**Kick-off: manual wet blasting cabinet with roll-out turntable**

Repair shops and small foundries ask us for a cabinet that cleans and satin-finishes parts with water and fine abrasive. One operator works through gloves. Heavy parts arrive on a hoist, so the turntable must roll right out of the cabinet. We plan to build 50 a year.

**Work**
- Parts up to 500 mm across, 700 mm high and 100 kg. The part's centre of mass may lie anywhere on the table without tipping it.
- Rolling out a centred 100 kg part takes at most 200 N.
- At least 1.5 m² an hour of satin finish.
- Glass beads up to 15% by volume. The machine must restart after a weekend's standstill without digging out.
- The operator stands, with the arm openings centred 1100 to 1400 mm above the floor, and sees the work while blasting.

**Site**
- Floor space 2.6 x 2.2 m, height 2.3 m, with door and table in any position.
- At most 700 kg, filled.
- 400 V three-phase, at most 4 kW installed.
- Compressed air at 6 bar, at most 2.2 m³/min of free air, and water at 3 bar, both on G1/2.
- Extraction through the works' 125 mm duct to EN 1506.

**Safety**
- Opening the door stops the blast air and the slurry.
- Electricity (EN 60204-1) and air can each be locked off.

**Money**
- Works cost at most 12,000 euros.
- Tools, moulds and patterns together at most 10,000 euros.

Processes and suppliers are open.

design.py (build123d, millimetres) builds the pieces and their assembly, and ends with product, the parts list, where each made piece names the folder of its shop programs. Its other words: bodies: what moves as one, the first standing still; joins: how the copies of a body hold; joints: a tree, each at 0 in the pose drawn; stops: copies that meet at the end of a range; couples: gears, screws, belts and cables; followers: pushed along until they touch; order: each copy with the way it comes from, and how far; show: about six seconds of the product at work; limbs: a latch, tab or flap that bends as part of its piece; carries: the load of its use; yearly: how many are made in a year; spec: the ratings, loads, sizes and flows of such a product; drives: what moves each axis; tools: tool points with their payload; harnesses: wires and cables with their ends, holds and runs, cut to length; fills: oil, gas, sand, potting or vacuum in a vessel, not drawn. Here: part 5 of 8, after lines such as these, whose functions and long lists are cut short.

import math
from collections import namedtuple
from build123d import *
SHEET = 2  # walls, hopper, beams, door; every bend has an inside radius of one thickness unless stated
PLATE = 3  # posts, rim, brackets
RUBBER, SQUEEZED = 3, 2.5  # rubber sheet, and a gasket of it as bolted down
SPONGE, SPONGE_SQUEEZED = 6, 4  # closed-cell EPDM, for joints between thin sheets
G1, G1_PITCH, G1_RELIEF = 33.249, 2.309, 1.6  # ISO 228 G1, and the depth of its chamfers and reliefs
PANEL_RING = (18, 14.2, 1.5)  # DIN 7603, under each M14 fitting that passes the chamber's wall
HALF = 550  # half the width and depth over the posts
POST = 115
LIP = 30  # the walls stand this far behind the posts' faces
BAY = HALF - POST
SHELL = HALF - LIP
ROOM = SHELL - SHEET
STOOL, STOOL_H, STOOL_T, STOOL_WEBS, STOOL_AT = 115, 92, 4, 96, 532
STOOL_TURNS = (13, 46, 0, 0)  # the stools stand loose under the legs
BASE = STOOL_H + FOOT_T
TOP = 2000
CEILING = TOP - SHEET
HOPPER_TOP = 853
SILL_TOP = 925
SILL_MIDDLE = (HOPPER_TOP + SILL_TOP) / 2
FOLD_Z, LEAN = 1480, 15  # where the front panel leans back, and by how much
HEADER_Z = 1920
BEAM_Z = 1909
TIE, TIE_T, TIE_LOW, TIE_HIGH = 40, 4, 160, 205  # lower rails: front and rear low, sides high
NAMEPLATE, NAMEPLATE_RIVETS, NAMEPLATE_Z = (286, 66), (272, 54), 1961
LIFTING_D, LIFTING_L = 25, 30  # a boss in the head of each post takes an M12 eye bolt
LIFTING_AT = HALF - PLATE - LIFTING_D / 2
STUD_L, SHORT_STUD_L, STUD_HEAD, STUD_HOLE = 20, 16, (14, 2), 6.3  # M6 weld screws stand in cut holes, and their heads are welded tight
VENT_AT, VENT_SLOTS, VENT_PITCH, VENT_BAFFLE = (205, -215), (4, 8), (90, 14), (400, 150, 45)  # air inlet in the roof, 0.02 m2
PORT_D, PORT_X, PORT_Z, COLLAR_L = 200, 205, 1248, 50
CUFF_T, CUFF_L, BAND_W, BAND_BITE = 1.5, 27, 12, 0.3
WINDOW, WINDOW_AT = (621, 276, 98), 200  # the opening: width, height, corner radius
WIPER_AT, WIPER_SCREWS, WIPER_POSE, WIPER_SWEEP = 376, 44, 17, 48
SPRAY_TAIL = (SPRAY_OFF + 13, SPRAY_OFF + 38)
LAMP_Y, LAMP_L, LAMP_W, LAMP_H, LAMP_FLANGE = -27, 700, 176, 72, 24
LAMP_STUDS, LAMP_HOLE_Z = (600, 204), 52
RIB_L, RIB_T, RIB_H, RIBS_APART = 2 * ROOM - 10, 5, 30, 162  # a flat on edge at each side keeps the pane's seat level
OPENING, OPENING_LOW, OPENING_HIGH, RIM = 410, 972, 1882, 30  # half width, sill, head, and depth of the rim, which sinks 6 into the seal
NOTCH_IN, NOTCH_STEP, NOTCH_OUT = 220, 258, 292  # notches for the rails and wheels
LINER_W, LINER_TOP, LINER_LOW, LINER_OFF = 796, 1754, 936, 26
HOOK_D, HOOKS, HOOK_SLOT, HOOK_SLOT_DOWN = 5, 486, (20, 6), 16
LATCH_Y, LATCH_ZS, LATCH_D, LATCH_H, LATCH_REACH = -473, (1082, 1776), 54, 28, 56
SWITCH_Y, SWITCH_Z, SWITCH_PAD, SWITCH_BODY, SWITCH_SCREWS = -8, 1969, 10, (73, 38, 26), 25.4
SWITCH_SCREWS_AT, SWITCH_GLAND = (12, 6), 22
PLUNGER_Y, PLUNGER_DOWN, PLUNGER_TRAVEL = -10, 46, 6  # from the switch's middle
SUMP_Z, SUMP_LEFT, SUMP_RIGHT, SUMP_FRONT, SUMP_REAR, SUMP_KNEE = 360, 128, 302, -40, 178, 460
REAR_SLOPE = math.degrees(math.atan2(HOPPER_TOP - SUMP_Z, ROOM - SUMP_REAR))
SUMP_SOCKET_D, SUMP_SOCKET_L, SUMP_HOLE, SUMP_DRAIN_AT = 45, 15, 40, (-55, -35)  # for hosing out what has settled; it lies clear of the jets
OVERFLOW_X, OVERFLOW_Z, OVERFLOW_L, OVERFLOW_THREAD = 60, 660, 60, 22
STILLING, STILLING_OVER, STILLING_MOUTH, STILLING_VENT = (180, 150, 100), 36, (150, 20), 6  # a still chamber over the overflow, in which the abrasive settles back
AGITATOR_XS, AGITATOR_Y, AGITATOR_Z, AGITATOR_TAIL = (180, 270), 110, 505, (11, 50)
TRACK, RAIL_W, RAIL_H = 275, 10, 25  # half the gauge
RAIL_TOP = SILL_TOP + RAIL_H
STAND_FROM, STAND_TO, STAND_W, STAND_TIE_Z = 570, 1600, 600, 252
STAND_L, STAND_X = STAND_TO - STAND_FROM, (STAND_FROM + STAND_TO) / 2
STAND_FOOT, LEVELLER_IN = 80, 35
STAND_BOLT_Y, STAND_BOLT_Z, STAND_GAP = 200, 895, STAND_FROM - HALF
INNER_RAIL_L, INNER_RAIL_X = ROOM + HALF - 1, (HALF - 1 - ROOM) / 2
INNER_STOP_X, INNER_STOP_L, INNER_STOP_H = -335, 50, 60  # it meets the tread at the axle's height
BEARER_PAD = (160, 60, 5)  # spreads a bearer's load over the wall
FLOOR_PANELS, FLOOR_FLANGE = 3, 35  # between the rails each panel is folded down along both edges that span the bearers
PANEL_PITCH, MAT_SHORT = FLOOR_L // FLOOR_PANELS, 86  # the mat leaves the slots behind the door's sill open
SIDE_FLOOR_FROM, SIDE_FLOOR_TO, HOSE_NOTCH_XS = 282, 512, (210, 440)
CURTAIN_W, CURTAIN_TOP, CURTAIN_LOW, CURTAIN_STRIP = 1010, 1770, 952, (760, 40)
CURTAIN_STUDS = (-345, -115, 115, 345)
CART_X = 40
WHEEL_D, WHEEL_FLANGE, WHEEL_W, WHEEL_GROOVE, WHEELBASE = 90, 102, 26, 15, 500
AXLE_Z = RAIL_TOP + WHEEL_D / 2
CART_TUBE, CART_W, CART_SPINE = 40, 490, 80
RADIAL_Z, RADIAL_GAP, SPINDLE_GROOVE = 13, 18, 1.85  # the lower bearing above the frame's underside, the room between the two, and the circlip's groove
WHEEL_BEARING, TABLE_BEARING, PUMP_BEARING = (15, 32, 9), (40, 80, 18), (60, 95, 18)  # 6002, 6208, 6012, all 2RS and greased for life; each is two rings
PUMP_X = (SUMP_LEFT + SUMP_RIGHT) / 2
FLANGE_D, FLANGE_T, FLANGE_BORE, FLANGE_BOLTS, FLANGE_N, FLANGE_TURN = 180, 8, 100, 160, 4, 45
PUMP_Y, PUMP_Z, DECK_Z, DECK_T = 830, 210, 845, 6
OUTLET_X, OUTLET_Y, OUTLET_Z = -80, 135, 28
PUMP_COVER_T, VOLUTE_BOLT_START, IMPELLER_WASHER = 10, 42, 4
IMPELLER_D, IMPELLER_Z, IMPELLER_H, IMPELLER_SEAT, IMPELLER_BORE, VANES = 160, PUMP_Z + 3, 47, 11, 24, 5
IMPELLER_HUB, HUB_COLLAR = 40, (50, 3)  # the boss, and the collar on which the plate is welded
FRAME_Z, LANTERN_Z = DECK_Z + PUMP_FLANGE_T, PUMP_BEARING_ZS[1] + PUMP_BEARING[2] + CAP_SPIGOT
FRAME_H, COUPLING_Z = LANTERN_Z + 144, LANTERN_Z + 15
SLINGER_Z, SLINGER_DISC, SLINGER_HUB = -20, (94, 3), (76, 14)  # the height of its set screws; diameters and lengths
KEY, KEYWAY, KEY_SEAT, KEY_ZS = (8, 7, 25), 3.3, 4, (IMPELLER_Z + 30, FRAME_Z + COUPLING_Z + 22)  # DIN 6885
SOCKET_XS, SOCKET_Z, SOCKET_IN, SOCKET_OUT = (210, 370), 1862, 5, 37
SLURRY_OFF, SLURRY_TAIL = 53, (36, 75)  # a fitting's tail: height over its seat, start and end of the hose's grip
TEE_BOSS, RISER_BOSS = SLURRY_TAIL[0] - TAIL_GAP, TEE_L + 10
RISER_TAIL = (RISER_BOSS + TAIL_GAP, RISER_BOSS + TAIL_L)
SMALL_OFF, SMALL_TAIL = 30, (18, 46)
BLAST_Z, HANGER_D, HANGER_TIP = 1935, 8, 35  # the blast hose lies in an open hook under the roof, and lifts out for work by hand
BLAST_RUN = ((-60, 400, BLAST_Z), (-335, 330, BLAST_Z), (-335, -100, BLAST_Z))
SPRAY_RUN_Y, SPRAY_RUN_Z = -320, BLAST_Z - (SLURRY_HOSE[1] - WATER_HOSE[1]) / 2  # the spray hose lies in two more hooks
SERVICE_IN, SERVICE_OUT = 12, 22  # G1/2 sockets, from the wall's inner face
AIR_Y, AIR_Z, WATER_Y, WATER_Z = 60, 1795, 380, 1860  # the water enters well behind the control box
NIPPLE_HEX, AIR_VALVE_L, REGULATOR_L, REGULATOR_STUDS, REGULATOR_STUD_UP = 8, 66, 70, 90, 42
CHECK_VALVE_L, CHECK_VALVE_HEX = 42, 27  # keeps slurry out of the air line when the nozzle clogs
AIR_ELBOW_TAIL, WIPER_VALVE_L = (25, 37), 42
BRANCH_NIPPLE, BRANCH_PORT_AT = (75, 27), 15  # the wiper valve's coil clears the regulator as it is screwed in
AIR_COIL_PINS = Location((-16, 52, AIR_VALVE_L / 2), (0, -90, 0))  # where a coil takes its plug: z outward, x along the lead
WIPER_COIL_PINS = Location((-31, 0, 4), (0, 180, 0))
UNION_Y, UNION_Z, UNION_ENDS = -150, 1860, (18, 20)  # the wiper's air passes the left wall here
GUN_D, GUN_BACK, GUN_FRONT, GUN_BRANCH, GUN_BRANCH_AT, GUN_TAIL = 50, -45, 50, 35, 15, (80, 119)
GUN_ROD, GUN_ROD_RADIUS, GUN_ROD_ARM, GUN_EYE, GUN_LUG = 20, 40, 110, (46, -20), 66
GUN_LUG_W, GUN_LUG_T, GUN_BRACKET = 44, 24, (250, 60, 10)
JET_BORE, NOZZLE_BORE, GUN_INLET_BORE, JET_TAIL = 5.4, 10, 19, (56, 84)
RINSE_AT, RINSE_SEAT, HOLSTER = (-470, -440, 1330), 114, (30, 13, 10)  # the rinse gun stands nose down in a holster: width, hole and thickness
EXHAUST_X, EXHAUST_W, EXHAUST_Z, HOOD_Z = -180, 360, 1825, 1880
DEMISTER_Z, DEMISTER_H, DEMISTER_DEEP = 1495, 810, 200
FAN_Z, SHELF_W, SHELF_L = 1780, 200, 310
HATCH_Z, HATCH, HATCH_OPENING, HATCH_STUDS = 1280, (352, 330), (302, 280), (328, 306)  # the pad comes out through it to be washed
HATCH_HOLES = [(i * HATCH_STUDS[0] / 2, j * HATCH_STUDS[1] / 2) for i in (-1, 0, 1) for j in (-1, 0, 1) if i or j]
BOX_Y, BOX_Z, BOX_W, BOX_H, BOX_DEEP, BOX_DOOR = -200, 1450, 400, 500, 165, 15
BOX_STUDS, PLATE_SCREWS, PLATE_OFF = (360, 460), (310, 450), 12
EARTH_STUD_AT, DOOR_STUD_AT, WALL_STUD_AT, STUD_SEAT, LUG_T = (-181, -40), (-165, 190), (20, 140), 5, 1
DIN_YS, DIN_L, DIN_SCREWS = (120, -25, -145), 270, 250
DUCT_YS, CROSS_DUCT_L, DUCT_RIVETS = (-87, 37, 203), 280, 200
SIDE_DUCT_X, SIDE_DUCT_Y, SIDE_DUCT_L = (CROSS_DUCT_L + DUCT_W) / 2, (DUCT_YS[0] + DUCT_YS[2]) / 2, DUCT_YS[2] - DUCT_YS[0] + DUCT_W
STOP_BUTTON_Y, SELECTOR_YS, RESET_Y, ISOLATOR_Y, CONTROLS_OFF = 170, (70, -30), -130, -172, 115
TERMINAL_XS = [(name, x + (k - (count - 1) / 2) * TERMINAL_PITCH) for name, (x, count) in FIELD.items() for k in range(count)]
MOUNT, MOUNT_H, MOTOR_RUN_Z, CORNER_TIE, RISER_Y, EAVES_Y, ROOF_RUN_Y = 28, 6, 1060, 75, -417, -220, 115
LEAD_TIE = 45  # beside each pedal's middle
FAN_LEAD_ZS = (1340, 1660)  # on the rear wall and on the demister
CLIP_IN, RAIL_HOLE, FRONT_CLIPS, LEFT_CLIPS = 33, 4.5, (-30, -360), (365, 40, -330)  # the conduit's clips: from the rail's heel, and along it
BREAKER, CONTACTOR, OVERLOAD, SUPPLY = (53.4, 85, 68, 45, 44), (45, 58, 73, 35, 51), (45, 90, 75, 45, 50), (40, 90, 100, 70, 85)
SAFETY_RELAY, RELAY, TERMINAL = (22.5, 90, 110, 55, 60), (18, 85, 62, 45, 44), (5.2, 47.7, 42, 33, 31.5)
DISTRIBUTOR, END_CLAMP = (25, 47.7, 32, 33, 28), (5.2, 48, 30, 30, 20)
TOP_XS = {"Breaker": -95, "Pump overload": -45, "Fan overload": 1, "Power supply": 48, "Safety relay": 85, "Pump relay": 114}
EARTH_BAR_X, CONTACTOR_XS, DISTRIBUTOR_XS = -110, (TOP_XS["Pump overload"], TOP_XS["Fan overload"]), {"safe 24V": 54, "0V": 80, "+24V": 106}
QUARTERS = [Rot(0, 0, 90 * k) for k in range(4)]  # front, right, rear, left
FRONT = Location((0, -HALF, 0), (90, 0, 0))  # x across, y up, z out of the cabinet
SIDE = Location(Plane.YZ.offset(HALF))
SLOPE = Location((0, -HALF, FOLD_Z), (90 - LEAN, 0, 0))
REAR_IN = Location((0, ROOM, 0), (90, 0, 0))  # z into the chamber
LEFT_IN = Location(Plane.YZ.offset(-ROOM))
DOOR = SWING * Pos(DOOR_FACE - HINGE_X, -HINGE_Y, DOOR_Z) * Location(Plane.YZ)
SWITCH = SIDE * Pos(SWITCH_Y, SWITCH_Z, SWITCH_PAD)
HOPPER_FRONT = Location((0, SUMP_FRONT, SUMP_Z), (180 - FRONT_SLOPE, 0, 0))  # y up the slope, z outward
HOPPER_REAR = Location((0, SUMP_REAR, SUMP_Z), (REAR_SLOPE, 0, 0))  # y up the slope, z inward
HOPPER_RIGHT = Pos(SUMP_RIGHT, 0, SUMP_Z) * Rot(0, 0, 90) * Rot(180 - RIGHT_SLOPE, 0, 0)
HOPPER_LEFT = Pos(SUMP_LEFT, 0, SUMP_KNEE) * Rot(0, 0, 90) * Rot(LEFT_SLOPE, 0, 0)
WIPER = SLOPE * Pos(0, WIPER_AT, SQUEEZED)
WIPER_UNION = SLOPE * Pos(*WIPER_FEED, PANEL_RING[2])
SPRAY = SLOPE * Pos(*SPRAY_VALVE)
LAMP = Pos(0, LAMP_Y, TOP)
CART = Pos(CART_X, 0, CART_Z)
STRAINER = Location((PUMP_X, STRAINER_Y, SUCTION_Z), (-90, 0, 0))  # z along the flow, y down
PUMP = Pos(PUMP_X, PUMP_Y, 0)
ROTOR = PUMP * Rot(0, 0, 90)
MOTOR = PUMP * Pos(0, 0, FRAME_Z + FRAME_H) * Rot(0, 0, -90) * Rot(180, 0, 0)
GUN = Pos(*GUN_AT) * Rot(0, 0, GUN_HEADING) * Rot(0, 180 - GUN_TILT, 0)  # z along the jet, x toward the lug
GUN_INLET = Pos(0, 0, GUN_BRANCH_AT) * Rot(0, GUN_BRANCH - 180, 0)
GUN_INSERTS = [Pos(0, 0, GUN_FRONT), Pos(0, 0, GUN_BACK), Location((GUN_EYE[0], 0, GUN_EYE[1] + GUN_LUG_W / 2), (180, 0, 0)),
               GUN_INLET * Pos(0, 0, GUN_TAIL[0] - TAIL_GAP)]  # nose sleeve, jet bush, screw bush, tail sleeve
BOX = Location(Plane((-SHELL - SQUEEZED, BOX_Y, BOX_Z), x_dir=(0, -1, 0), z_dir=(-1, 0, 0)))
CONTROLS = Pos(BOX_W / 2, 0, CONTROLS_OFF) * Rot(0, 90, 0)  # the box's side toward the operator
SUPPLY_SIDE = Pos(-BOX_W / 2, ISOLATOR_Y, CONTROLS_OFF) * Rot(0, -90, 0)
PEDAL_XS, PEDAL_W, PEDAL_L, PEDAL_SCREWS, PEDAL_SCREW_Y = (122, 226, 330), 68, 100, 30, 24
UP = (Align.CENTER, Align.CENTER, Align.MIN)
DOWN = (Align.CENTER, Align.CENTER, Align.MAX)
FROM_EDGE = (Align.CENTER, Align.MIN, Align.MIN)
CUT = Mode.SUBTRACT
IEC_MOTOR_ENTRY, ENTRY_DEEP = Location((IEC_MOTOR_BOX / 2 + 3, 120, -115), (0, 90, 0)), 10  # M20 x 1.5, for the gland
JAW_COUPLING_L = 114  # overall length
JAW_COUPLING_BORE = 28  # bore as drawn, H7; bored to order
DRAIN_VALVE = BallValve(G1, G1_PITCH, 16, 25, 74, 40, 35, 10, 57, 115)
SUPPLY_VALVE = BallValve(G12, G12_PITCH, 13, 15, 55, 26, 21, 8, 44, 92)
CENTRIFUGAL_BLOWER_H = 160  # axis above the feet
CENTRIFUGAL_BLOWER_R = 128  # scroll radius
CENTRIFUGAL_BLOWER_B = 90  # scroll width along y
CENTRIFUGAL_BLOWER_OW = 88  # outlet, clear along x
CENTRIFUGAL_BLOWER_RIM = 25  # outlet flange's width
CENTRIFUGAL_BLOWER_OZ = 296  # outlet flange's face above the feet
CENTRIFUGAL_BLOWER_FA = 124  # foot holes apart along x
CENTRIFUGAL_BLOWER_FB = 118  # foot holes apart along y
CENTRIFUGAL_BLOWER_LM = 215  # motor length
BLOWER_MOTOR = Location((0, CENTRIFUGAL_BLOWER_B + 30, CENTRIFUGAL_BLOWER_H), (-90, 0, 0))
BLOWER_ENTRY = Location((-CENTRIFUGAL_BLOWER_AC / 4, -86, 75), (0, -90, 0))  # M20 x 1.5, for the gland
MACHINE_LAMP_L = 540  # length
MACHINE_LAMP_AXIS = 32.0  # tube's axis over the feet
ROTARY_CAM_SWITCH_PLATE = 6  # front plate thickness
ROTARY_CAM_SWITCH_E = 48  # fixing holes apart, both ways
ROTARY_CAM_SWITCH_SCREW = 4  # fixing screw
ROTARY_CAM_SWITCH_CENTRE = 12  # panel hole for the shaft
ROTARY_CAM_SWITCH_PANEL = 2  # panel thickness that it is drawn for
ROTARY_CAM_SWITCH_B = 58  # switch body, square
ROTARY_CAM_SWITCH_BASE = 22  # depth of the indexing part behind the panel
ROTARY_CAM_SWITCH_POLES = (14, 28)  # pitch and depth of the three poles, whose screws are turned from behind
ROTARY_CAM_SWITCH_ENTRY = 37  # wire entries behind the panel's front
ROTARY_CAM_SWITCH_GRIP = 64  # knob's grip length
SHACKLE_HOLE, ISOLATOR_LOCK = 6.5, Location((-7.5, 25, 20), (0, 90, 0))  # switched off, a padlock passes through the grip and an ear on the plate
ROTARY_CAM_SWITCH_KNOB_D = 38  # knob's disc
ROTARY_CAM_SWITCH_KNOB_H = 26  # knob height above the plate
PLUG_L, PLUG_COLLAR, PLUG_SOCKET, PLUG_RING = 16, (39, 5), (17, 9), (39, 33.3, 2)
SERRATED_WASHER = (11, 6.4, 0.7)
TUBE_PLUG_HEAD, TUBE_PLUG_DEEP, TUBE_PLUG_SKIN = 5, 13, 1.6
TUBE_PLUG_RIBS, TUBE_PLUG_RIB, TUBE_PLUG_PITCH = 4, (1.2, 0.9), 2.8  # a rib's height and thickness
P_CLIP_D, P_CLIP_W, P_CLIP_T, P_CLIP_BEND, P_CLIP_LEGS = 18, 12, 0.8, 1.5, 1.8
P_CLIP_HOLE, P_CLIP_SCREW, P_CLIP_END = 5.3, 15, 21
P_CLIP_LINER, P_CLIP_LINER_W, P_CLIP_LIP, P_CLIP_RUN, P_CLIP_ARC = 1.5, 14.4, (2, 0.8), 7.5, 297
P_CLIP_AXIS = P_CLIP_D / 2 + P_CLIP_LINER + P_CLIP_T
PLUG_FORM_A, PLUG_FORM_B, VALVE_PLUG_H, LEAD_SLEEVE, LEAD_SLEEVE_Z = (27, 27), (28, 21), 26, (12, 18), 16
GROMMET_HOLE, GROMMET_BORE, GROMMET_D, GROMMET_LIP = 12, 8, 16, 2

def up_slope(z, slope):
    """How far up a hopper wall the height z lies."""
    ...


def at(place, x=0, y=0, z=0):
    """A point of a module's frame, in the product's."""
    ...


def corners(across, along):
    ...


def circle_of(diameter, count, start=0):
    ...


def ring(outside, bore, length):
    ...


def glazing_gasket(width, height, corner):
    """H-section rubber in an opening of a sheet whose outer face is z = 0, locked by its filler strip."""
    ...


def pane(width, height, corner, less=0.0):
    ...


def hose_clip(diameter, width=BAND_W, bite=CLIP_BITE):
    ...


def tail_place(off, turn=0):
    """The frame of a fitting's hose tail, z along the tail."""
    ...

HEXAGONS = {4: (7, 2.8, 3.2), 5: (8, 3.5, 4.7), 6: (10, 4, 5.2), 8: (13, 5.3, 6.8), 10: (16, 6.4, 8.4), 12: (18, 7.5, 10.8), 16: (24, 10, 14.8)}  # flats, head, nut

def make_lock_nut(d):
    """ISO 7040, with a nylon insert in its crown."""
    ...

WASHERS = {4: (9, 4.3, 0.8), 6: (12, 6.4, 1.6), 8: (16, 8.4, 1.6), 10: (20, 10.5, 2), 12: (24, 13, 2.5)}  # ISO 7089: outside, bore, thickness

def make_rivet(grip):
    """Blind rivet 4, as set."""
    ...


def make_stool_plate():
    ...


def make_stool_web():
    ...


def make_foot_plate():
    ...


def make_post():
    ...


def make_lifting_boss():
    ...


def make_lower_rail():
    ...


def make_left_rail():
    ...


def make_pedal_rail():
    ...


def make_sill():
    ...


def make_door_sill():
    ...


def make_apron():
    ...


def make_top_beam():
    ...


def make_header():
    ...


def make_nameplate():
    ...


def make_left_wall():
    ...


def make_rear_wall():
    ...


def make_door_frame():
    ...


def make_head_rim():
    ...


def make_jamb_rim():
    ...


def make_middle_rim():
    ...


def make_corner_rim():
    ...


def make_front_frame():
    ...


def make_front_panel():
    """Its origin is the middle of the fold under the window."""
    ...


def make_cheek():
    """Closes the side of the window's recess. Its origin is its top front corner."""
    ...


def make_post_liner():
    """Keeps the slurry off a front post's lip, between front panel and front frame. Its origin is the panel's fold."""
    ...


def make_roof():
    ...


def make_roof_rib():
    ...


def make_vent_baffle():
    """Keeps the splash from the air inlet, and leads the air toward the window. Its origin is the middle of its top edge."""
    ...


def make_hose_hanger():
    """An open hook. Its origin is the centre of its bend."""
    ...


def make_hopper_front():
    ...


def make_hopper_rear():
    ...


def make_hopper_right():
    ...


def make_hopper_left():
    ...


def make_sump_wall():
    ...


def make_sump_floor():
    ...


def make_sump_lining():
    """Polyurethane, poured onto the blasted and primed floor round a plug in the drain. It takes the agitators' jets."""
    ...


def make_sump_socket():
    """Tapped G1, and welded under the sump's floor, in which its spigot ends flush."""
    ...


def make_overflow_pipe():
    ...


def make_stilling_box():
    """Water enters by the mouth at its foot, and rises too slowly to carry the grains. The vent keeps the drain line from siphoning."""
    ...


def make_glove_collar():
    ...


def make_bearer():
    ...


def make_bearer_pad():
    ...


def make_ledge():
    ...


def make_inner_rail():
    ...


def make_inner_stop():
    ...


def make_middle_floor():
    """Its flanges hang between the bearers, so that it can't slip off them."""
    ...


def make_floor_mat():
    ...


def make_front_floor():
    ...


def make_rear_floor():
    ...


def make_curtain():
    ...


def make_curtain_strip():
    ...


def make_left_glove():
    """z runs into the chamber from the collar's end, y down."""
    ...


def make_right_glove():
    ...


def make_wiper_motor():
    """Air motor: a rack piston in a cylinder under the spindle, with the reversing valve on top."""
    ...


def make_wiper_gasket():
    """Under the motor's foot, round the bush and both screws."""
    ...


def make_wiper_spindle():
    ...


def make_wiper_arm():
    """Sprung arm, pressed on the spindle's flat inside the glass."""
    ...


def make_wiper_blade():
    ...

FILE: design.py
def make_rotary_cam_switch_body():
    pitch, deep = ROTARY_CAM_SWITCH_POLES
    back = -ROTARY_CAM_SWITCH_PANEL - ROTARY_CAM_SWITCH_BASE - deep
    with BuildPart() as body:
        with Locations((0, 0, -ROTARY_CAM_SWITCH_PANEL - ROTARY_CAM_SWITCH_BASE / 2)):
            Box(ROTARY_CAM_SWITCH_B, ROTARY_CAM_SWITCH_B, ROTARY_CAM_SWITCH_BASE)
        fillet(body.edges().filter_by(Axis.Z), 4)
        with Locations((0, 0, back)):
            Box(3 * pitch + 4, ROTARY_CAM_SWITCH_B, deep, align=UP)
            with GridLocations(pitch, ROTARY_CAM_SWITCH_B - 12, 3, 2):
                Cylinder(4, 4, align=UP, mode=CUT)
                with Locations((0, 0, 2)):
                    Cylinder(3.5, 2, align=UP)  # terminal screws
                    Box(7, 1, 2, mode=CUT)
        with Locations((0, 0, -ROTARY_CAM_SWITCH_ENTRY)):
            with GridLocations(pitch, ROTARY_CAM_SWITCH_B, 3, 2):
                Box(8, 18, 7, mode=CUT)  # wire entries
        with Locations((0, 0, -ROTARY_CAM_SWITCH_PANEL)):
            Cylinder(ROTARY_CAM_SWITCH_CENTRE / 2 - 2, 2 * ROTARY_CAM_SWITCH_PLATE + 1, mode=CUT)  # the shaft's socket
            with GridLocations(ROTARY_CAM_SWITCH_E, ROTARY_CAM_SWITCH_E, 2, 2):
                Cylinder(ROTARY_CAM_SWITCH_SCREW / 2 + 0.03, 24, mode=CUT)  # threads for the fixing screws, 12 deep
    return body.part


def make_rotary_cam_switch_knob():
    with BuildPart() as knob:
        with Locations((0, 0, ROTARY_CAM_SWITCH_PLATE + 1)):
            Cylinder(ROTARY_CAM_SWITCH_KNOB_D / 2, 4.6)
        with BuildSketch(Plane.XY.offset(ROTARY_CAM_SWITCH_PLATE + 3)):
            SlotOverall(ROTARY_CAM_SWITCH_GRIP, 0.27 * ROTARY_CAM_SWITCH_KNOB_D, rotation=90)
        extrude(amount=ROTARY_CAM_SWITCH_KNOB_H - 3, taper=3)
        fillet(knob.edges().group_by(Axis.Z)[-1], 1)
        with Locations((0, 0.3 * ROTARY_CAM_SWITCH_GRIP, ROTARY_CAM_SWITCH_PLATE + ROTARY_CAM_SWITCH_KNOB_H)):
            Box(1.2, 0.3 * ROTARY_CAM_SWITCH_GRIP, 0.8, mode=CUT)  # pointer line
        with Locations((0, 0, -ROTARY_CAM_SWITCH_PANEL / 2)):
            Cylinder(ROTARY_CAM_SWITCH_CENTRE / 2 - 2.1, 2 * ROTARY_CAM_SWITCH_PLATE + ROTARY_CAM_SWITCH_PANEL)  # shaft into the switch
        with Locations(ISOLATOR_LOCK):
            Hole(SHACKLE_HOLE / 2)
    return knob.part


def make_weld_stud(length):
    """Its origin is under the head; the thread points to +z."""
    with BuildPart() as stud:
        Cylinder(STUD_HEAD[0] / 2, STUD_HEAD[1], align=DOWN)
        Cylinder(3, length, align=UP)
        chamfer(stud.edges().group_by(Axis.Z)[-1], 0.6)
    return stud.part


def make_wave_washer(size):
    points, wave = 12 * size.waves, (size.height - size.thickness) / 2
    turns = [math.tau * k / points for k in range(points)]
    rims = [Edge.make_spline([(d / 2 * math.cos(a), d / 2 * math.sin(a), wave + wave * math.cos(size.waves * a)) for a in turns], periodic=True) for d in (size.bore, size.outside)]
    with BuildPart() as washer:
        extrude(Face.make_surface_from_curves(*rims), amount=size.thickness, dir=(0, 0, 1))
    return washer.part


def make_sump_plug():
    """Its origin is under the collar; the thread points to -z."""
    with BuildPart() as plug:
        Cylinder(G1 / 2, PLUG_L, align=DOWN)
        chamfer(plug.edges().group_by(Axis.Z)[0], G1_RELIEF)
        Cylinder(PLUG_COLLAR[0] / 2, PLUG_COLLAR[1], align=UP)
        chamfer(plug.edges().group_by(Axis.Z)[-1], 0.5)
        with BuildSketch(Plane.XY.offset(PLUG_COLLAR[1])):
            RegularPolygon(PLUG_SOCKET[0] / 2, 6, major_radius=False)
        extrude(amount=-PLUG_SOCKET[1], mode=CUT)
    return plug.part


def make_tube_plug():
    """Closes the end of a cart tube."""
    bore, (rib_h, rib_t) = CART_TUBE - 2 * SHEET, TUBE_PLUG_RIB
    with BuildPart() as part:
        with BuildSketch():
            RectangleRounded(CART_TUBE, CART_TUBE, 2 * SHEET)
        extrude(amount=TUBE_PLUG_HEAD)
        fillet(part.edges().group_by(Axis.Z)[-1], SHEET)
        with BuildSketch():
            RectangleRounded(bore - 2 * rib_h, bore - 2 * rib_h, SHEET - rib_h)
        extrude(amount=-TUBE_PLUG_DEEP)
        with BuildSketch(*[Plane.XY.offset(-(k + 1) * TUBE_PLUG_PITCH) for k in range(TUBE_PLUG_RIBS)]):
            RectangleRounded(bore, bore, SHEET)
        extrude(amount=rib_t)
        hollow = bore - 2 * (rib_h + TUBE_PLUG_SKIN)
        Box(hollow, hollow, TUBE_PLUG_DEEP, align=DOWN, mode=CUT)
    return part.part


def make_p_clip_band():
    """Its lower leg lies on z = 0, and the conduit runs along y."""
    loop, bend, upper = P_CLIP_AXIS - P_CLIP_T / 2, P_CLIP_BEND + P_CLIP_T / 2, P_CLIP_LEGS - P_CLIP_T / 2  # to the middle of the band
    fall = math.degrees(math.asin((P_CLIP_AXIS - upper - bend) / (loop + bend)))
    knee = (loop + bend) * math.cos(math.radians(fall))
    with BuildPart() as part:
        with BuildLine(Plane.XZ) as path:
            Line((P_CLIP_END, P_CLIP_T / 2), (0, P_CLIP_T / 2))
            CenterArc((0, P_CLIP_AXIS), loop, -90, -270 - fall)
            CenterArc((knee, upper + bend), bend, 180 - fall, 90 + fall)
            Line((knee, upper), (P_CLIP_END, upper))
        with BuildSketch(Plane((P_CLIP_END, 0, P_CLIP_T / 2), x_dir=(0, 1, 0), z_dir=(-1, 0, 0))):
            Rectangle(P_CLIP_W, P_CLIP_T)
        sweep(path=path.line)
        with Locations((P_CLIP_SCREW, 0)):
            Hole(P_CLIP_HOLE / 2)
        fillet(part.edges().filter_by(Axis.Z).group_by(Axis.X)[-1], 0.4 * P_CLIP_W)
    return part.part


def make_p_clip_liner():
    """A rubber channel, whose lips grip the band's edges."""
    lap, lip = P_CLIP_LIP
    with BuildPart() as part:
        with BuildSketch(Plane.YZ) as section:
            with Locations((0, -lip)):
                Rectangle(P_CLIP_LINER_W, lip + P_CLIP_T + P_CLIP_LINER, align=FROM_EDGE[:2])
                Rectangle(P_CLIP_W - 2 * lap, lip, align=FROM_EDGE[:2], mode=CUT)
            with Locations((0, P_CLIP_T / 2)):
                Rectangle(P_CLIP_W + 0.1, P_CLIP_T + 0.1, mode=CUT)
        extrude(amount=P_CLIP_RUN)
        revolve(section.sketch, Axis((0, 0, P_CLIP_AXIS), (0, 1, 0)), P_CLIP_ARC)
        split(bisect_by=Plane.XY)  # the screw presses the lips flat on the rail
    return part.part


def make_grommet():
    with BuildPart() as grommet:
        with Locations((0, 0, GROMMET_LIP / 2), (0, 0, -SHEET - GROMMET_LIP / 2)):
            Cylinder(GROMMET_D / 2, GROMMET_LIP)
        fillet(grommet.edges(), 0.4 * GROMMET_LIP)
        Cylinder(GROMMET_HOLE / 2, SHEET, align=DOWN)
        Hole(GROMMET_BORE / 2)
    return grommet.part


# Places of the copies

ABOVE, BELOW, RIGHT, LEFT, BEHIND, BEFORE = (0, 0, 1), (0, 0, -1), (1, 0, 0), (-1, 0, 0), (0, 1, 0), (0, -1, 0)
FLIP = Rot(180, 0, 0)
ACROSS = Location(Plane.YZ)  # a flat piece stood up square to x
STOOLS = [Pos(*at(quarter, -STOOL_AT, -STOOL_AT)) * Rot(0, 0, turn) for quarter, turn in zip(QUARTERS, STOOL_TURNS)]
PORTS = [Location((side * PORT_X, SHEET - HALF, PORT_Z), (-90, 0, 0)) for side in (-1, 1)]
CURTAINS = [wall * Pos(0, CURTAIN_TOP) for wall in (REAR_IN, LEFT_IN)]
CURTAIN_FIXINGS = [curtain * Pos(x, -CURTAIN_STRIP[1] / 2) for curtain in CURTAINS for x in CURTAIN_STUDS]
LAMP_TUBE = LAMP * Pos(0, 0, LAMP_H - SHEET) * FLIP
DOOR_IN = DOOR * Pos(0, 0, -SHEET) * Rot(0, 180, 0)
HOOK_Z = LINER_TOP - HOOK_SLOT_DOWN + (HOOK_SLOT[0] - HOOK_D) / 2
LATCHES = [SIDE * Pos(LATCH_Y, z) for z in LATCH_ZS]
PLUNGER = SWITCH * Pos(PLUNGER_Y, -PLUNGER_DOWN, SWITCH_BODY[2] / 2)
LOWER_RAILS = [quarter * Pos(0, -SHELL, z) for quarter, z in zip(QUARTERS, (TIE_LOW, TIE_HIGH) * 2)]
PEDALS = [LOWER_RAILS[0] * Pos(x, 0) for x in PEDAL_XS]
CLIP_SCREWS = [rail * Pos(x, CLIP_IN) for rail, clips in ((LOWER_RAILS[0], FRONT_CLIPS), (LOWER_RAILS[3], LEFT_CLIPS)) for x in clips]
CONDUIT_CLIPS = [screw * Location(Plane((0, -P_CLIP_SCREW, -TIE_T), BEHIND, BELOW)) for screw in CLIP_SCREWS]
STAND = Pos(STAND_X, 0, 0)
STAND_SIDES = [STAND * quarter * Pos(0, -size / 2) for quarter, size in zip(QUARTERS, (STAND_W, STAND_L) * 2)]
STAND_CORNERS = [side * Pos(-size / 2, 0) for side, size in zip(STAND_SIDES, (STAND_L, STAND_W) * 2)]
STAND_FEET = [corner * Pos(LEVELLER_IN, LEVELLER_IN) for corner in STAND_CORNERS]
STAND_BOLTS = [SIDE * Pos(side * STAND_BOLT_Y, STAND_BOLT_Z) for side in (-1, 1)]
WHEELS = [Location((CART_X + i * WHEELBASE / 2, j * TRACK, AXLE_Z), (-90 * j, 0, 0)) for j in (-1, 1) for i in (-1, 1)]  # the front ones first; z outward
TUBE_ENDS = [CART * Location((i * WHEELBASE / 2, j * CART_W / 2, CART_TUBE / 2), (-90 * j, 0, 0)) for i in (-1, 1) for j in (-1, 1)]
WHEEL_BEARINGS = [wheel * Pos(0, 0, z) for wheel in WHEELS for z in (-WHEEL_W / 2, WHEEL_W / 2 - WHEEL_BEARING[2])]
TABLE_BEARINGS = [CART * Pos(0, 0, RADIAL_Z + k * (TABLE_BEARING[2] + RADIAL_GAP)) for k in range(2)]
FLANGE_HOLES = [STRAINER * place for place in circle_of(FLANGE_BOLTS, FLANGE_N, FLANGE_TURN)]
BEARING_FRAME = PUMP * Pos(0, 0, FRAME_Z)
COUPLING = ROTOR * Pos(0, 0, FRAME_Z + COUPLING_Z)
HUB_SCREWS = [Location((0, -JAW_COUPLING_BORE / 2, z), (90, 0, 0)) for z in (15, JAW_COUPLING_L - 15)]  # on the shaft, opposite the key
KEYS = [Location((0, d / 2 - KEY_SEAT, z), (-90, 0, 0)) for d, z in zip((IMPELLER_BORE, JAW_COUPLING_BORE), KEY_ZS)]
PLATE_SEAT = Pos(0, 0, IMPELLER_SEAT + HUB_COLLAR[1])
SLINGER = ROTOR * Pos(0, 0, FRAME_Z + SLINGER_Z)
SLINGER_SCREWS = [tail_place(0, turn) for turn in (0, 180)]  # opposite each other, so that it stays in balance
PUMP_COVER = PUMP * Pos(0, 0, PUMP_Z - SQUEEZED - PUMP_COVER_T)
PUMP_DRAIN = PUMP * Location((-OUTLET_Y, 0, PUMP_Z + OUTLET_Z), (0, -90, 0))
SUMP_FLOOR = Pos(PUMP_X, (SUMP_FRONT + SUMP_REAR) / 2, SUMP_Z - PLATE)
SUMP_DRAIN = SUMP_FLOOR * Pos(*SUMP_DRAIN_AT)
SUMP_PLUG = SUMP_DRAIN * Pos(0, 0, -SUMP_SOCKET_L - PLUG_RING[2])
OVERFLOW = HOPPER_REAR * Pos(OVERFLOW_X, up_slope(OVERFLOW_Z, REAR_SLOPE), -SHEET) * FLIP
IN_LINE = Rot(0, -90, 0)  # lays a ball valve's passage along z
DRAIN_VALVES = [PUMP_DRAIN * Pos(0, 0, NIPPLE_HEX + DRAIN_VALVE.length / 2) * Rot(0, 0, 180) * IN_LINE,
                OVERFLOW * Pos(0, 0, OVERFLOW_L - DRAIN_VALVE.deep + DRAIN_VALVE.length / 2) * Rot(0, 0, -90) * IN_LINE]

# Slurry: pump, riser, outer tee and link, through the wall, then the inner tee to the gun and one agitator, and the elbow to the other
SOCKETS = [REAR_IN * Pos(x, SOCKET_Z) for x in SOCKET_XS]
INNER_TEE = SOCKETS[0] * Pos(0, 0, SOCKET_IN) * Rot(0, 0, 180)
INNER_ELBOW = SOCKETS[1] * Pos(0, 0, SOCKET_IN) * Rot(0, 0, -90)
OUTER_TEE, OUTER_ELBOW = [socket * Pos(0, 0, -SOCKET_OUT) * FLIP * Rot(0, 0, turn) for socket, turn in zip(SOCKETS, (90, 45))]
PUMP_ELBOW = PUMP * Location((OUTLET_X, OUTLET_Y, PUMP_Z + OUTLET_Z), (-90, 0, -90))
SLURRY_TEE_SLEEVES = [tail_place(SLURRY_OFF, turn) * Pos(0, 0, TEE_BOSS) for turn in (0, 90)]  # to the gun, to an agitator
RISER_TEE_SLEEVES = [Pos(0, 0, RISER_BOSS), SLURRY_TEE_SLEEVES[0]]  # from the pump, to the link
TAIL_SLEEVES = [*[INNER_TEE * sleeve for sleeve in SLURRY_TEE_SLEEVES], *[OUTER_TEE * sleeve for sleeve in RISER_TEE_SLEEVES], GUN * GUN_INSERTS[3]]
AGITATORS = [Pos(x, AGITATOR_Y, AGITATOR_Z) for x in AGITATOR_XS]
RISER_ENDS = (PUMP_ELBOW * tail_place(SLURRY_OFF), *SLURRY_TAIL), (OUTER_TEE, *RISER_TAIL)
LINK_ENDS = (OUTER_TEE * tail_place(SLURRY_OFF), *SLURRY_TAIL), (OUTER_ELBOW * tail_place(SLURRY_OFF), *SLURRY_TAIL)
BLAST_ENDS = (INNER_TEE * tail_place(SLURRY_OFF), *SLURRY_TAIL), (GUN * GUN_INLET, *GUN_TAIL)
LEFT_AGITATOR_ENDS = (INNER_TEE * tail_place(SLURRY_OFF, 90), *SLURRY_TAIL), (AGITATORS[0], *AGITATOR_TAIL)
RIGHT_AGITATOR_ENDS = (INNER_ELBOW * tail_place(SLURRY_OFF), *SLURRY_TAIL), (AGITATORS[1], *AGITATOR_TAIL)
SLURRY_ENDS = [*RISER_ENDS, *LINK_ENDS, *BLAST_ENDS, *LEFT_AGITATOR_ENDS, *RIGHT_AGITATOR_ENDS]
GUN_ROD_BEND = at(GUN, GUN_EYE[0], -GUN_ROD_ARM, GUN_EYE[1])
GUN_ROD_ROOT = (GUN_ROD_BEND[0], GUN_BRACKET[2] - ROOM, GUN_ROD_BEND[2])
GUN_ROD_PATH = [tuple(Vector(p) - Vector(GUN_ROD_ROOT)) for p in (GUN_ROD_ROOT, GUN_ROD_BEND, at(GUN, GUN_EYE[0], 25, GUN_EYE[1]))]

# Air: ball valve, filter regulator, solenoid valve, elbow, wall, non-return valve, hose, jet. Water: ball valve, wall, tee, rinse gun and window spray
AIR_SOCKET, WATER_SOCKET = LEFT_IN * Pos(AIR_Y, AIR_Z), LEFT_IN * Pos(WATER_Y, WATER_Z)
AIR_TAIL = AIR_SOCKET * Pos(0, 0, SERVICE_IN + CHECK_VALVE_L) * Rot(0, 0, -90)
AIR_ELBOW = AIR_SOCKET * Pos(0, 0, -SERVICE_OUT) * FLIP
AIR_VALVE = Location(Plane(at(AIR_ELBOW, AIR_ELBOW_TAIL[0] - 1 + AIR_VALVE_L, 0, SMALL_OFF), x_dir=(1, 0, 0), z_dir=(0, -1, 0)))
REGULATOR = AIR_VALVE * Pos(0, 0, -BRANCH_NIPPLE[0] - REGULATOR_L)
BRANCH_PORT = Location((0, -BRANCH_NIPPLE[1] / 2, BRANCH_PORT_AT), (90, 0, 0))
WIPER_VALVE = AIR_VALVE * FLIP * BRANCH_PORT
WALL_UNION = LEFT_IN * Pos(UNION_Y, UNION_Z, -SHEET - PANEL_RING[2]) * FLIP
UNION_SEATS = [union * Pos(0, 0, -PANEL_RING[2]) for union in (WIPER_UNION, WALL_UNION)]
REGULATOR_FIXINGS = [REGULATOR * Location((SERVICE_OUT + SMALL_OFF - SHEET, REGULATOR_STUD_UP, (REGULATOR_L + side * REGULATOR_STUDS) / 2), (0, -90, 0)) for side in (-1, 1)]
WATER_INLET = WATER_SOCKET * Pos(0, 0, -SERVICE_OUT) * FLIP
SUPPLY_VALVES = [REGULATOR * Rot(0, 180, 180) * Pos(0, 0, NIPPLE_HEX + SUPPLY_VALVE.length / 2) * IN_LINE,
                 WATER_INLET * Pos(0, 0, NIPPLE_HEX + SUPPLY_VALVE.length / 2) * Rot(0, 0, 90) * IN_LINE]
WATER_TEE = WATER_SOCKET * Pos(0, 0, SERVICE_IN) * Rot(0, 0, 135)
SPRAY_RUN_X = SERVICE_IN + SMALL_OFF - ROOM
HOSE_HANGERS = [Pos(BLAST_RUN[1][0], 115, BLAST_Z), Pos(SPRAY_RUN_X, -200, BLAST_Z), Pos(-100, SPRAY_RUN_Y, BLAST_Z) * Rot(0, 0, 90)]
RINSE_GUN = Pos(*RINSE_AT)
AIR_ENDS = (AIR_TAIL * tail_place(SMALL_OFF), *SMALL_TAIL), (GUN * FLIP, *JET_TAIL)
RINSE_ENDS = (WATER_TEE * tail_place(SMALL_OFF, 180), *SMALL_TAIL), (RINSE_GUN, 0, 28)
SPRAY_ENDS = (WATER_TEE * tail_place(SMALL_OFF), *SMALL_TAIL), (SPRAY * FLIP, *SPRAY_TAIL)

DEMISTER = Location((EXHAUST_X, SHELL + DEMISTER_DEEP, DEMISTER_Z), (90, 180, 0))
DEMISTER_HATCH = DEMISTER * Pos(0, HATCH_Z - DEMISTER_Z)
FAN = Pos(EXHAUST_X, SHELL + DEMISTER_DEEP + SPONGE_SQUEEZED, FAN_Z - CENTRIFUGAL_BLOWER_H)
FAN_OUTLET = FAN * Pos(CENTRIFUGAL_BLOWER_R - CENTRIFUGAL_BLOWER_OW / 2 - 3, CENTRIFUGAL_BLOWER_B / 2 + 10, CENTRIFUGAL_BLOWER_OZ)
GUARD_BOLTS = (CENTRIFUGAL_BLOWER_OW + 6 + CENTRIFUGAL_BLOWER_RIM, CENTRIFUGAL_BLOWER_B + CENTRIFUGAL_BLOWER_RIM)
FAN_FEET_Y = CENTRIFUGAL_BLOWER_B + 30 + 0.45 * CENTRIFUGAL_BLOWER_LM
FAN_FEET = [FAN * Pos(0, FAN_FEET_Y) * corner for corner in corners(CENTRIFUGAL_BLOWER_FA, CENTRIFUGAL_BLOWER_FB)]

BOX_HINGES = [Location((-BOX_W / 2 - 8, y, BOX_DEEP), (-90, 0, 0)) for y in (-170, 170)]

DIN_RAILS = [BOX * Pos(0, y, PLATE_OFF + SHEET) for y in DIN_YS]
TOP_ROW, MIDDLE_ROW, LOW_ROW = [rail * Pos(0, 0, 7.5) for rail in DIN_RAILS]
END_CLAMPS = [row * Pos(x + side * ((device[0] + END_CLAMP[0]) / 2 + 0.1), 0) for row, x, device, side in (
    (TOP_ROW, TOP_XS["Breaker"], BREAKER, -1), (TOP_ROW, TOP_XS["Pump relay"], RELAY, 1),
    *[(MIDDLE_ROW, x, CONTACTOR, side) for x, side in zip(CONTACTOR_XS, (-1, 1))], (MIDDLE_ROW, DISTRIBUTOR_XS["safe 24V"], DISTRIBUTOR, -1), (MIDDLE_ROW, DISTRIBUTOR_XS["+24V"], DISTRIBUTOR, 1),
    (LOW_ROW, TERMINAL_XS[0][1], TERMINAL, -1), *[(LOW_ROW, x, TERMINAL, 1) for x in dict(TERMINAL_XS).values()])]
PANEL = BOX * Pos(0, 0, PLATE_OFF + SHEET)
CROSS_DUCTS = [Pos(0, y) for y in DUCT_YS]
SIDE_DUCTS = [Pos(side * SIDE_DUCT_X, SIDE_DUCT_Y) * Rot(0, 0, side * 90) for side in (-1, 1)]  # mains, 24 V
DUCT_FIXINGS = [duct * Pos(side * DUCT_RIVETS / 2, 0) for duct in CROSS_DUCTS + SIDE_DUCTS for side in (-1, 1)]
EARTH_STUD, DOOR_STUD = BOX * Pos(*EARTH_STUD_AT), Pos(*DOOR_STUD_AT, BOX_DEEP + BOX_DOOR - SHEET - STUD_SEAT) * FLIP
WALL_STUD = Pos(SHEET + STUD_SEAT - BOX_W / 2, *WALL_STUD_AT) * ACROSS
EARTH_LUG = EARTH_STUD * Pos(0, 0, SHEET + SERRATED_WASHER[2] + HEXAGONS[6][2])
EARTH_SEATS = [EARTH_STUD * Pos(0, 0, SHEET), *[lug * Pos(0, 0, LUG_T) for lug in (EARTH_LUG, BOX * DOOR_STUD, BOX * WALL_STUD)]]
RAIL_FIXINGS = [rail * Pos(side * DIN_SCREWS / 2, 0) for rail in DIN_RAILS for side in (-1, 1)]
STOP_BUTTON, ISOLATOR = BOX * CONTROLS * Pos(0, STOP_BUTTON_Y), BOX * SUPPLY_SIDE
CAM_SCREWS = corners(ROTARY_CAM_SWITCH_E, ROTARY_CAM_SWITCH_E)
SELECTORS = [BOX * CONTROLS * Pos(0, y) for y in SELECTOR_YS]  # lamp, fan
RESET_BUTTON = BOX * CONTROLS * Pos(0, RESET_Y)

# Where cables enter their units, z outward, and their tie mounts, x along the cable
MOTOR_ENTRIES = [MOTOR * IEC_MOTOR_ENTRY, FAN * BLOWER_MOTOR * BLOWER_ENTRY]
LAMP_ENTRY = LAMP_TUBE * Location((-MACHINE_LAMP_L / 2, 0, MACHINE_LAMP_AXIS), (0, -90, 0))
SWITCH_ENTRY = SWITCH * Pos(SWITCH_BODY[0] / 2 + SWITCH_GLAND, 8, SWITCH_BODY[2] / 2) * ACROSS
AIR_PLUG, WIPER_PLUG = AIR_VALVE * AIR_COIL_PINS, WIPER_VALVE * WIPER_COIL_PINS
AIR_ENTRY, WIPER_ENTRY = [plug * Pos(form[0] / 2 + LEAD_SLEEVE[1], 0, LEAD_SLEEVE_Z) * ACROSS for plug, form in ((AIR_PLUG, PLUG_FORM_A), (WIPER_PLUG, PLUG_FORM_B))]
PEDAL_ENTRY = Location((0, PEDAL_L + 6, 9), (-90, 0, 0))
MOUNTS = (  # name, what it sticks to, where, the cable's way, and the way it faces
    ("left wall", "Left wall", (-SHELL, 60, MOTOR_RUN_Z), BEHIND, LEFT),
    ("left post", "Post-4", (-HALF, HALF - CORNER_TIE, MOTOR_RUN_Z), BEHIND, LEFT),
    ("rear post", "Post-4", (CORNER_TIE - HALF, HALF, MOTOR_RUN_Z), RIGHT, BEHIND),
    ("rear wall", "Rear wall", (-60, SHELL, MOTOR_RUN_Z), RIGHT, BEHIND),
    ("fan riser", "Rear wall", (EXHAUST_X - EXHAUST_W / 2 - MOUNT, SHELL, FAN_LEAD_ZS[0]), ABOVE, BEHIND),
    ("demister", "Demister box", (EXHAUST_X - EXHAUST_W / 2, SHELL + DEMISTER_DEEP - 60, FAN_LEAD_ZS[1]), ABOVE, LEFT),
    ("wall foot", "Left wall", (-SHELL, RISER_Y, BOX_Z - BOX_H / 2 - 20), ABOVE, LEFT),
    ("wall head", "Left wall", (-SHELL, RISER_Y, BOX_Z + BOX_H / 2 - 20), ABOVE, LEFT),
    ("valves", "Left wall", (-SHELL, BOX_Y + 30, BOX_Z + BOX_H / 2 + 35), BEHIND, LEFT),
    ("top beam", "Top beam-3", (-HALF, EAVES_Y, BEAM_Z + 40), ABOVE, LEFT),
    ("roof left", "Roof", (-470, -130, TOP), (1, 2, 0), ABOVE),
    ("roof middle", "Roof", (-200, ROOF_RUN_Y, TOP), RIGHT, ABOVE),
    ("roof right", "Roof", (250, ROOF_RUN_Y, TOP), RIGHT, ABOVE),
    ("wall low", "Left wall", (-SHELL, 110, SILL_TOP + 60), BEHIND, LEFT),
    ("sill", "Sill-2", (-HALF, 380, SILL_MIDDLE), ABOVE, LEFT),
    ("leg", "Post-4", (-HALF, HALF - POST / 2, (HOPPER_TOP + TIE_HIGH) / 2), ABOVE, LEFT),
    *[(f"pedal {k}", "Pedal rail", at(pedal, -LEAD_TIE, TIE_T + MOUNT / 2 + 1, -TIE_T), RIGHT, BELOW) for k, pedal in enumerate(PEDALS)])
TIE_MOUNTS = {name: Location(Plane(*place)) for name, _, *place in MOUNTS}

# Weld studs: where each leaves its sheet, and the thickness that its nut draws down
BOX_FIXINGS, EARTH_FIXING = [BOX * Pos(0, 0, -SQUEEZED) * corner for corner in corners(*BOX_STUDS)], EARTH_STUD * Pos(0, 0, -SQUEEZED)
LONG_STUDS = [*[(place, RUBBER + 2 * SHEET) for place in CURTAIN_FIXINGS], *[(DEMISTER_HATCH * Pos(*hole), SPONGE_SQUEEZED + SHEET) for hole in HATCH_HOLES]]
SHORT_STUDS = [*[(LAMP * corner, SHEET) for corner in corners(*LAMP_STUDS)], *[(place, SQUEEZED + SHEET) for place in BOX_FIXINGS], *[(place, PLATE) for place in REGULATOR_FIXINGS]]
STUDS = LONG_STUDS + SHORT_STUDS


def placed(piece, places):
    return [place * piece for place in places]


if __name__ == "__main__":
    assembly = Compound(children=[
        *placed(make_stool_plate(), [stool * Pos(0, 0, z) for stool in STOOLS for z in (0, STOOL_H - STOOL_T)]),  # Stool plate
        *placed(make_stool_web(), [stool * Pos(side * STOOL_WEBS / 2, 0, STOOL_T) for stool in STOOLS for side in (-1, 1)]),  # Stool web
        *placed(make_foot_plate(), [quarter * Pos(POST / 2 - HALF, POST / 2 - HALF, STOOL_H) for quarter in QUARTERS]),  # Foot plate
        *placed(make_post(), [quarter * Pos(-HALF, -HALF, BASE) for quarter in QUARTERS]),  # Post
        *placed(make_lifting_boss(), [quarter * Pos(-LIFTING_AT, -LIFTING_AT, CEILING - LIFTING_L) for quarter in QUARTERS]),  # Lifting boss
        LOWER_RAILS[0] * make_pedal_rail(),  # Pedal rail-1
        *placed(make_lower_rail(), LOWER_RAILS[1:3]),  # Lower rail
        LOWER_RAILS[3] * make_left_rail(),  # Left rail-1
        Pos(0, -HALF, HOPPER_TOP) * make_apron(),  # Apron-1
        QUARTERS[1] * Pos(0, -HALF, HOPPER_TOP) * make_door_sill(),  # Door sill-1
        *placed(make_sill(), [quarter * Pos(0, -HALF, HOPPER_TOP) for quarter in QUARTERS[2:]]),  # Sill
        *placed(make_top_beam(), [quarter * Pos(0, -HALF, BEAM_Z) for quarter in QUARTERS[1:]]),  # Top beam
        Pos(0, -HALF, HEADER_Z) * make_header(),  # Header-1
        FRONT * Pos(0, NAMEPLATE_Z) * make_nameplate(),  # Nameplate-1
        *placed(make_rivet(SHEET + 1), [FRONT * Pos(0, NAMEPLATE_Z, 1) * corner for corner in corners(*NAMEPLATE_RIVETS)]),  # Nameplate rivet

        LEFT_IN * Pos(0, HOPPER_TOP, -SHEET) * make_left_wall(),  # Left wall-1
        REAR_IN * Pos(0, HOPPER_TOP, -SHEET) * make_rear_wall(),  # Rear wall-1
        SIDE * Pos(0, HOPPER_TOP, -LIP - SHEET) * make_door_frame(),  # Door frame-1
        FRONT * Pos(0, HOPPER_TOP, -LIP - SHEET) * make_front_frame(),  # Front frame-1
        Pos(0, -HALF, FOLD_Z) * make_front_panel(),  # Front panel-1
        *placed(make_cheek(), [Pos(x, -ROOM, CEILING) * ACROSS for x in (-BAY - SHEET, BAY)]),  # Cheek
        *placed(make_post_liner(), [Pos(x, -HALF, FOLD_Z) * ACROSS for x in (-BAY, BAY - SHEET)]),  # Post liner
        Pos(0, 0, CEILING) * make_roof(),  # Roof-1
        *placed(make_roof_rib(), [Pos(0, LAMP_Y + side * RIBS_APART / 2, CEILING - RIB_H) for side in (-1, 1)]),  # Roof rib
        Pos(VENT_AT[0], VENT_AT[1] + VENT_BAFFLE[1] / 2 - 5, CEILING) * make_vent_baffle(),  # Vent baffle-1
        *placed(make_hose_hanger(), HOSE_HANGERS),  # Hose hanger
        SIDE * Pos(0, OPENING_HIGH + PLATE / 2, -LIP) * make_head_rim(),  # Head rim-1
        *placed(make_jamb_rim(), [SIDE * Pos(side * (OPENING + PLATE / 2), (OPENING_LOW + OPENING_HIGH) / 2, -LIP) for side in (-1, 1)]),  # Jamb rim
        SIDE * Pos(0, OPENING_LOW - PLATE / 2, -LIP) * make_middle_rim(),  # Middle rim-1
        *placed(make_corner_rim(), [SIDE * Pos(side * (OPENING + PLATE + NOTCH_OUT) / 2, OPENING_LOW - PLATE / 2, -LIP) for side in (-1, 1)]),  # Corner rim
        HOPPER_FRONT * make_hopper_front(),  # Hopper front-1
        HOPPER_REAR * Pos(0, 0, -SHEET) * make_hopper_rear(),  # Hopper rear-1
        HOPPER_RIGHT * make_hopper_right(),  # Hopper right-1
        HOPPER_LEFT * Pos(0, 0, -SHEET) * make_hopper_left(),  # Hopper left-1
        Pos(SUMP_LEFT, 0, SUMP_Z) * ACROSS * make_sump_wall(),  # Sump wall-1
        SUMP_FLOOR * make_sump_floor(),  # Sump floor-1
        SUMP_DRAIN * make_sump_socket(),  # Sump socket-1
        SUMP_FLOOR * Pos(0, 0, PLATE) * make_sump_lining(),  # Sump lining-1
        SUMP_PLUG * ring(*PLUG_RING),  # Plug ring-1
        SUMP_PLUG * FLIP * make_sump_plug(),  # Sump plug-1
        OVERFLOW * make_overflow_pipe(),  # Overflow pipe-1
        HOPPER_REAR * Pos(OVERFLOW_X, up_slope(OVERFLOW_Z, REAR_SLOPE) + STILLING_OVER - STILLING[1] / 2, STILLING[2]) * make_stilling_box(),  # Stilling box-1
        *placed(make_bearer(), [quarter * Pos(0, -STAND_W / 2, SILL_TOP) for quarter in QUARTERS[::2]]),  # Bearer
        *placed(make_bearer_pad(), [half * LEFT_IN * Pos(side * TRACK, SILL_TOP - BEARER_PAD[1] / 2) for half in QUARTERS[::2] for side in (-1, 1)]),  # Bearer pad
        *placed(make_ledge(), [quarter * Pos(0, -ROOM, SILL_TOP) for quarter in QUARTERS[::2]]),  # Ledge
        *placed(make_inner_rail(), [Pos(INNER_RAIL_X, side * TRACK, SILL_TOP) for side in (-1, 1)]),  # Inner rail
        *placed(make_inner_stop(), [Pos(INNER_STOP_X - INNER_STOP_L / 2, side * TRACK, RAIL_TOP) for side in (-1, 1)]),  # Inner stop
        *placed(make_middle_floor(), [Pos((k - FLOOR_PANELS // 2) * PANEL_PITCH, 0, SILL_TOP) for k in range(FLOOR_PANELS)]),  # Middle floor
        Pos(0, -(SIDE_FLOOR_FROM + SIDE_FLOOR_TO) / 2, SILL_TOP) * make_front_floor(),  # Front floor-1
        Pos(0, (SIDE_FLOOR_FROM + SIDE_FLOOR_TO) / 2, SILL_TOP) * make_rear_floor(),  # Rear floor-1
        Pos(0, 0, SILL_TOP + PLATE) * make_floor_mat(),  # Floor mat-1
        *placed(make_curtain(), [curtain * Pos(0, 0, SHEET) for curtain in CURTAINS]),  # Curtain
        *placed(make_curtain_strip(), [curtain * Pos(0, 0, z) for z in (SHEET + RUBBER, 0) for curtain in CURTAINS]),  # Curtain strip
        *placed(make_weld_stud(STUD_L), [place * Pos(0, 0, -SHEET) for place, _ in LONG_STUDS]),  # Weld stud
        *placed(make_weld_stud(SHORT_STUD_L), [place * Pos(0, 0, -SHEET) for place, _ in SHORT_STUDS]),  # Short stud
        *placed(ring(*WASHERS[6]), [place * Pos(0, 0, stack) for place, stack in STUDS]),  # Stud washer
        *placed(make_lock_nut(6), [place * Pos(0, 0, stack + WASHERS[6][2]) for place, stack in STUDS]),  # Stud nut

        *placed(make_glove_collar(), PORTS),  # Glove collar
        PORTS[0] * Pos(0, 0, COLLAR_L) * make_left_glove(),  # Left glove-1
        PORTS[1] * Pos(0, 0, COLLAR_L) * make_right_glove(),  # Right glove-1
        *placed(hose_clip(PORT_D + 2 * (SHEET + CUFF_T), bite=BAND_BITE), [port * Pos(0, 0, COLLAR_L - CUFF_L + 6) for port in PORTS]),  # Glove band
        SLOPE * Pos(0, WINDOW_AT) * glazing_gasket(*WINDOW),  # Window gasket-1
        SLOPE * Pos(0, WINDOW_AT) * pane(*WINDOW),  # Window glass-1
        WIPER * Pos(0, 0, -SQUEEZED) * make_wiper_gasket(),  # Wiper gasket-1
        WIPER * make_wiper_motor(),  # Wiper motor-1
        WIPER * Rot(0, 0, WIPER_POSE) * make_wiper_spindle(),  # Wiper spindle-1
        WIPER * Rot(0, 0, WIPER_POSE) * make_wiper_arm(),  # Wiper arm-1
        WIPER * Rot(0, 0, WIPER_POSE) * make_wiper_blade(),  # Wiper blade-1
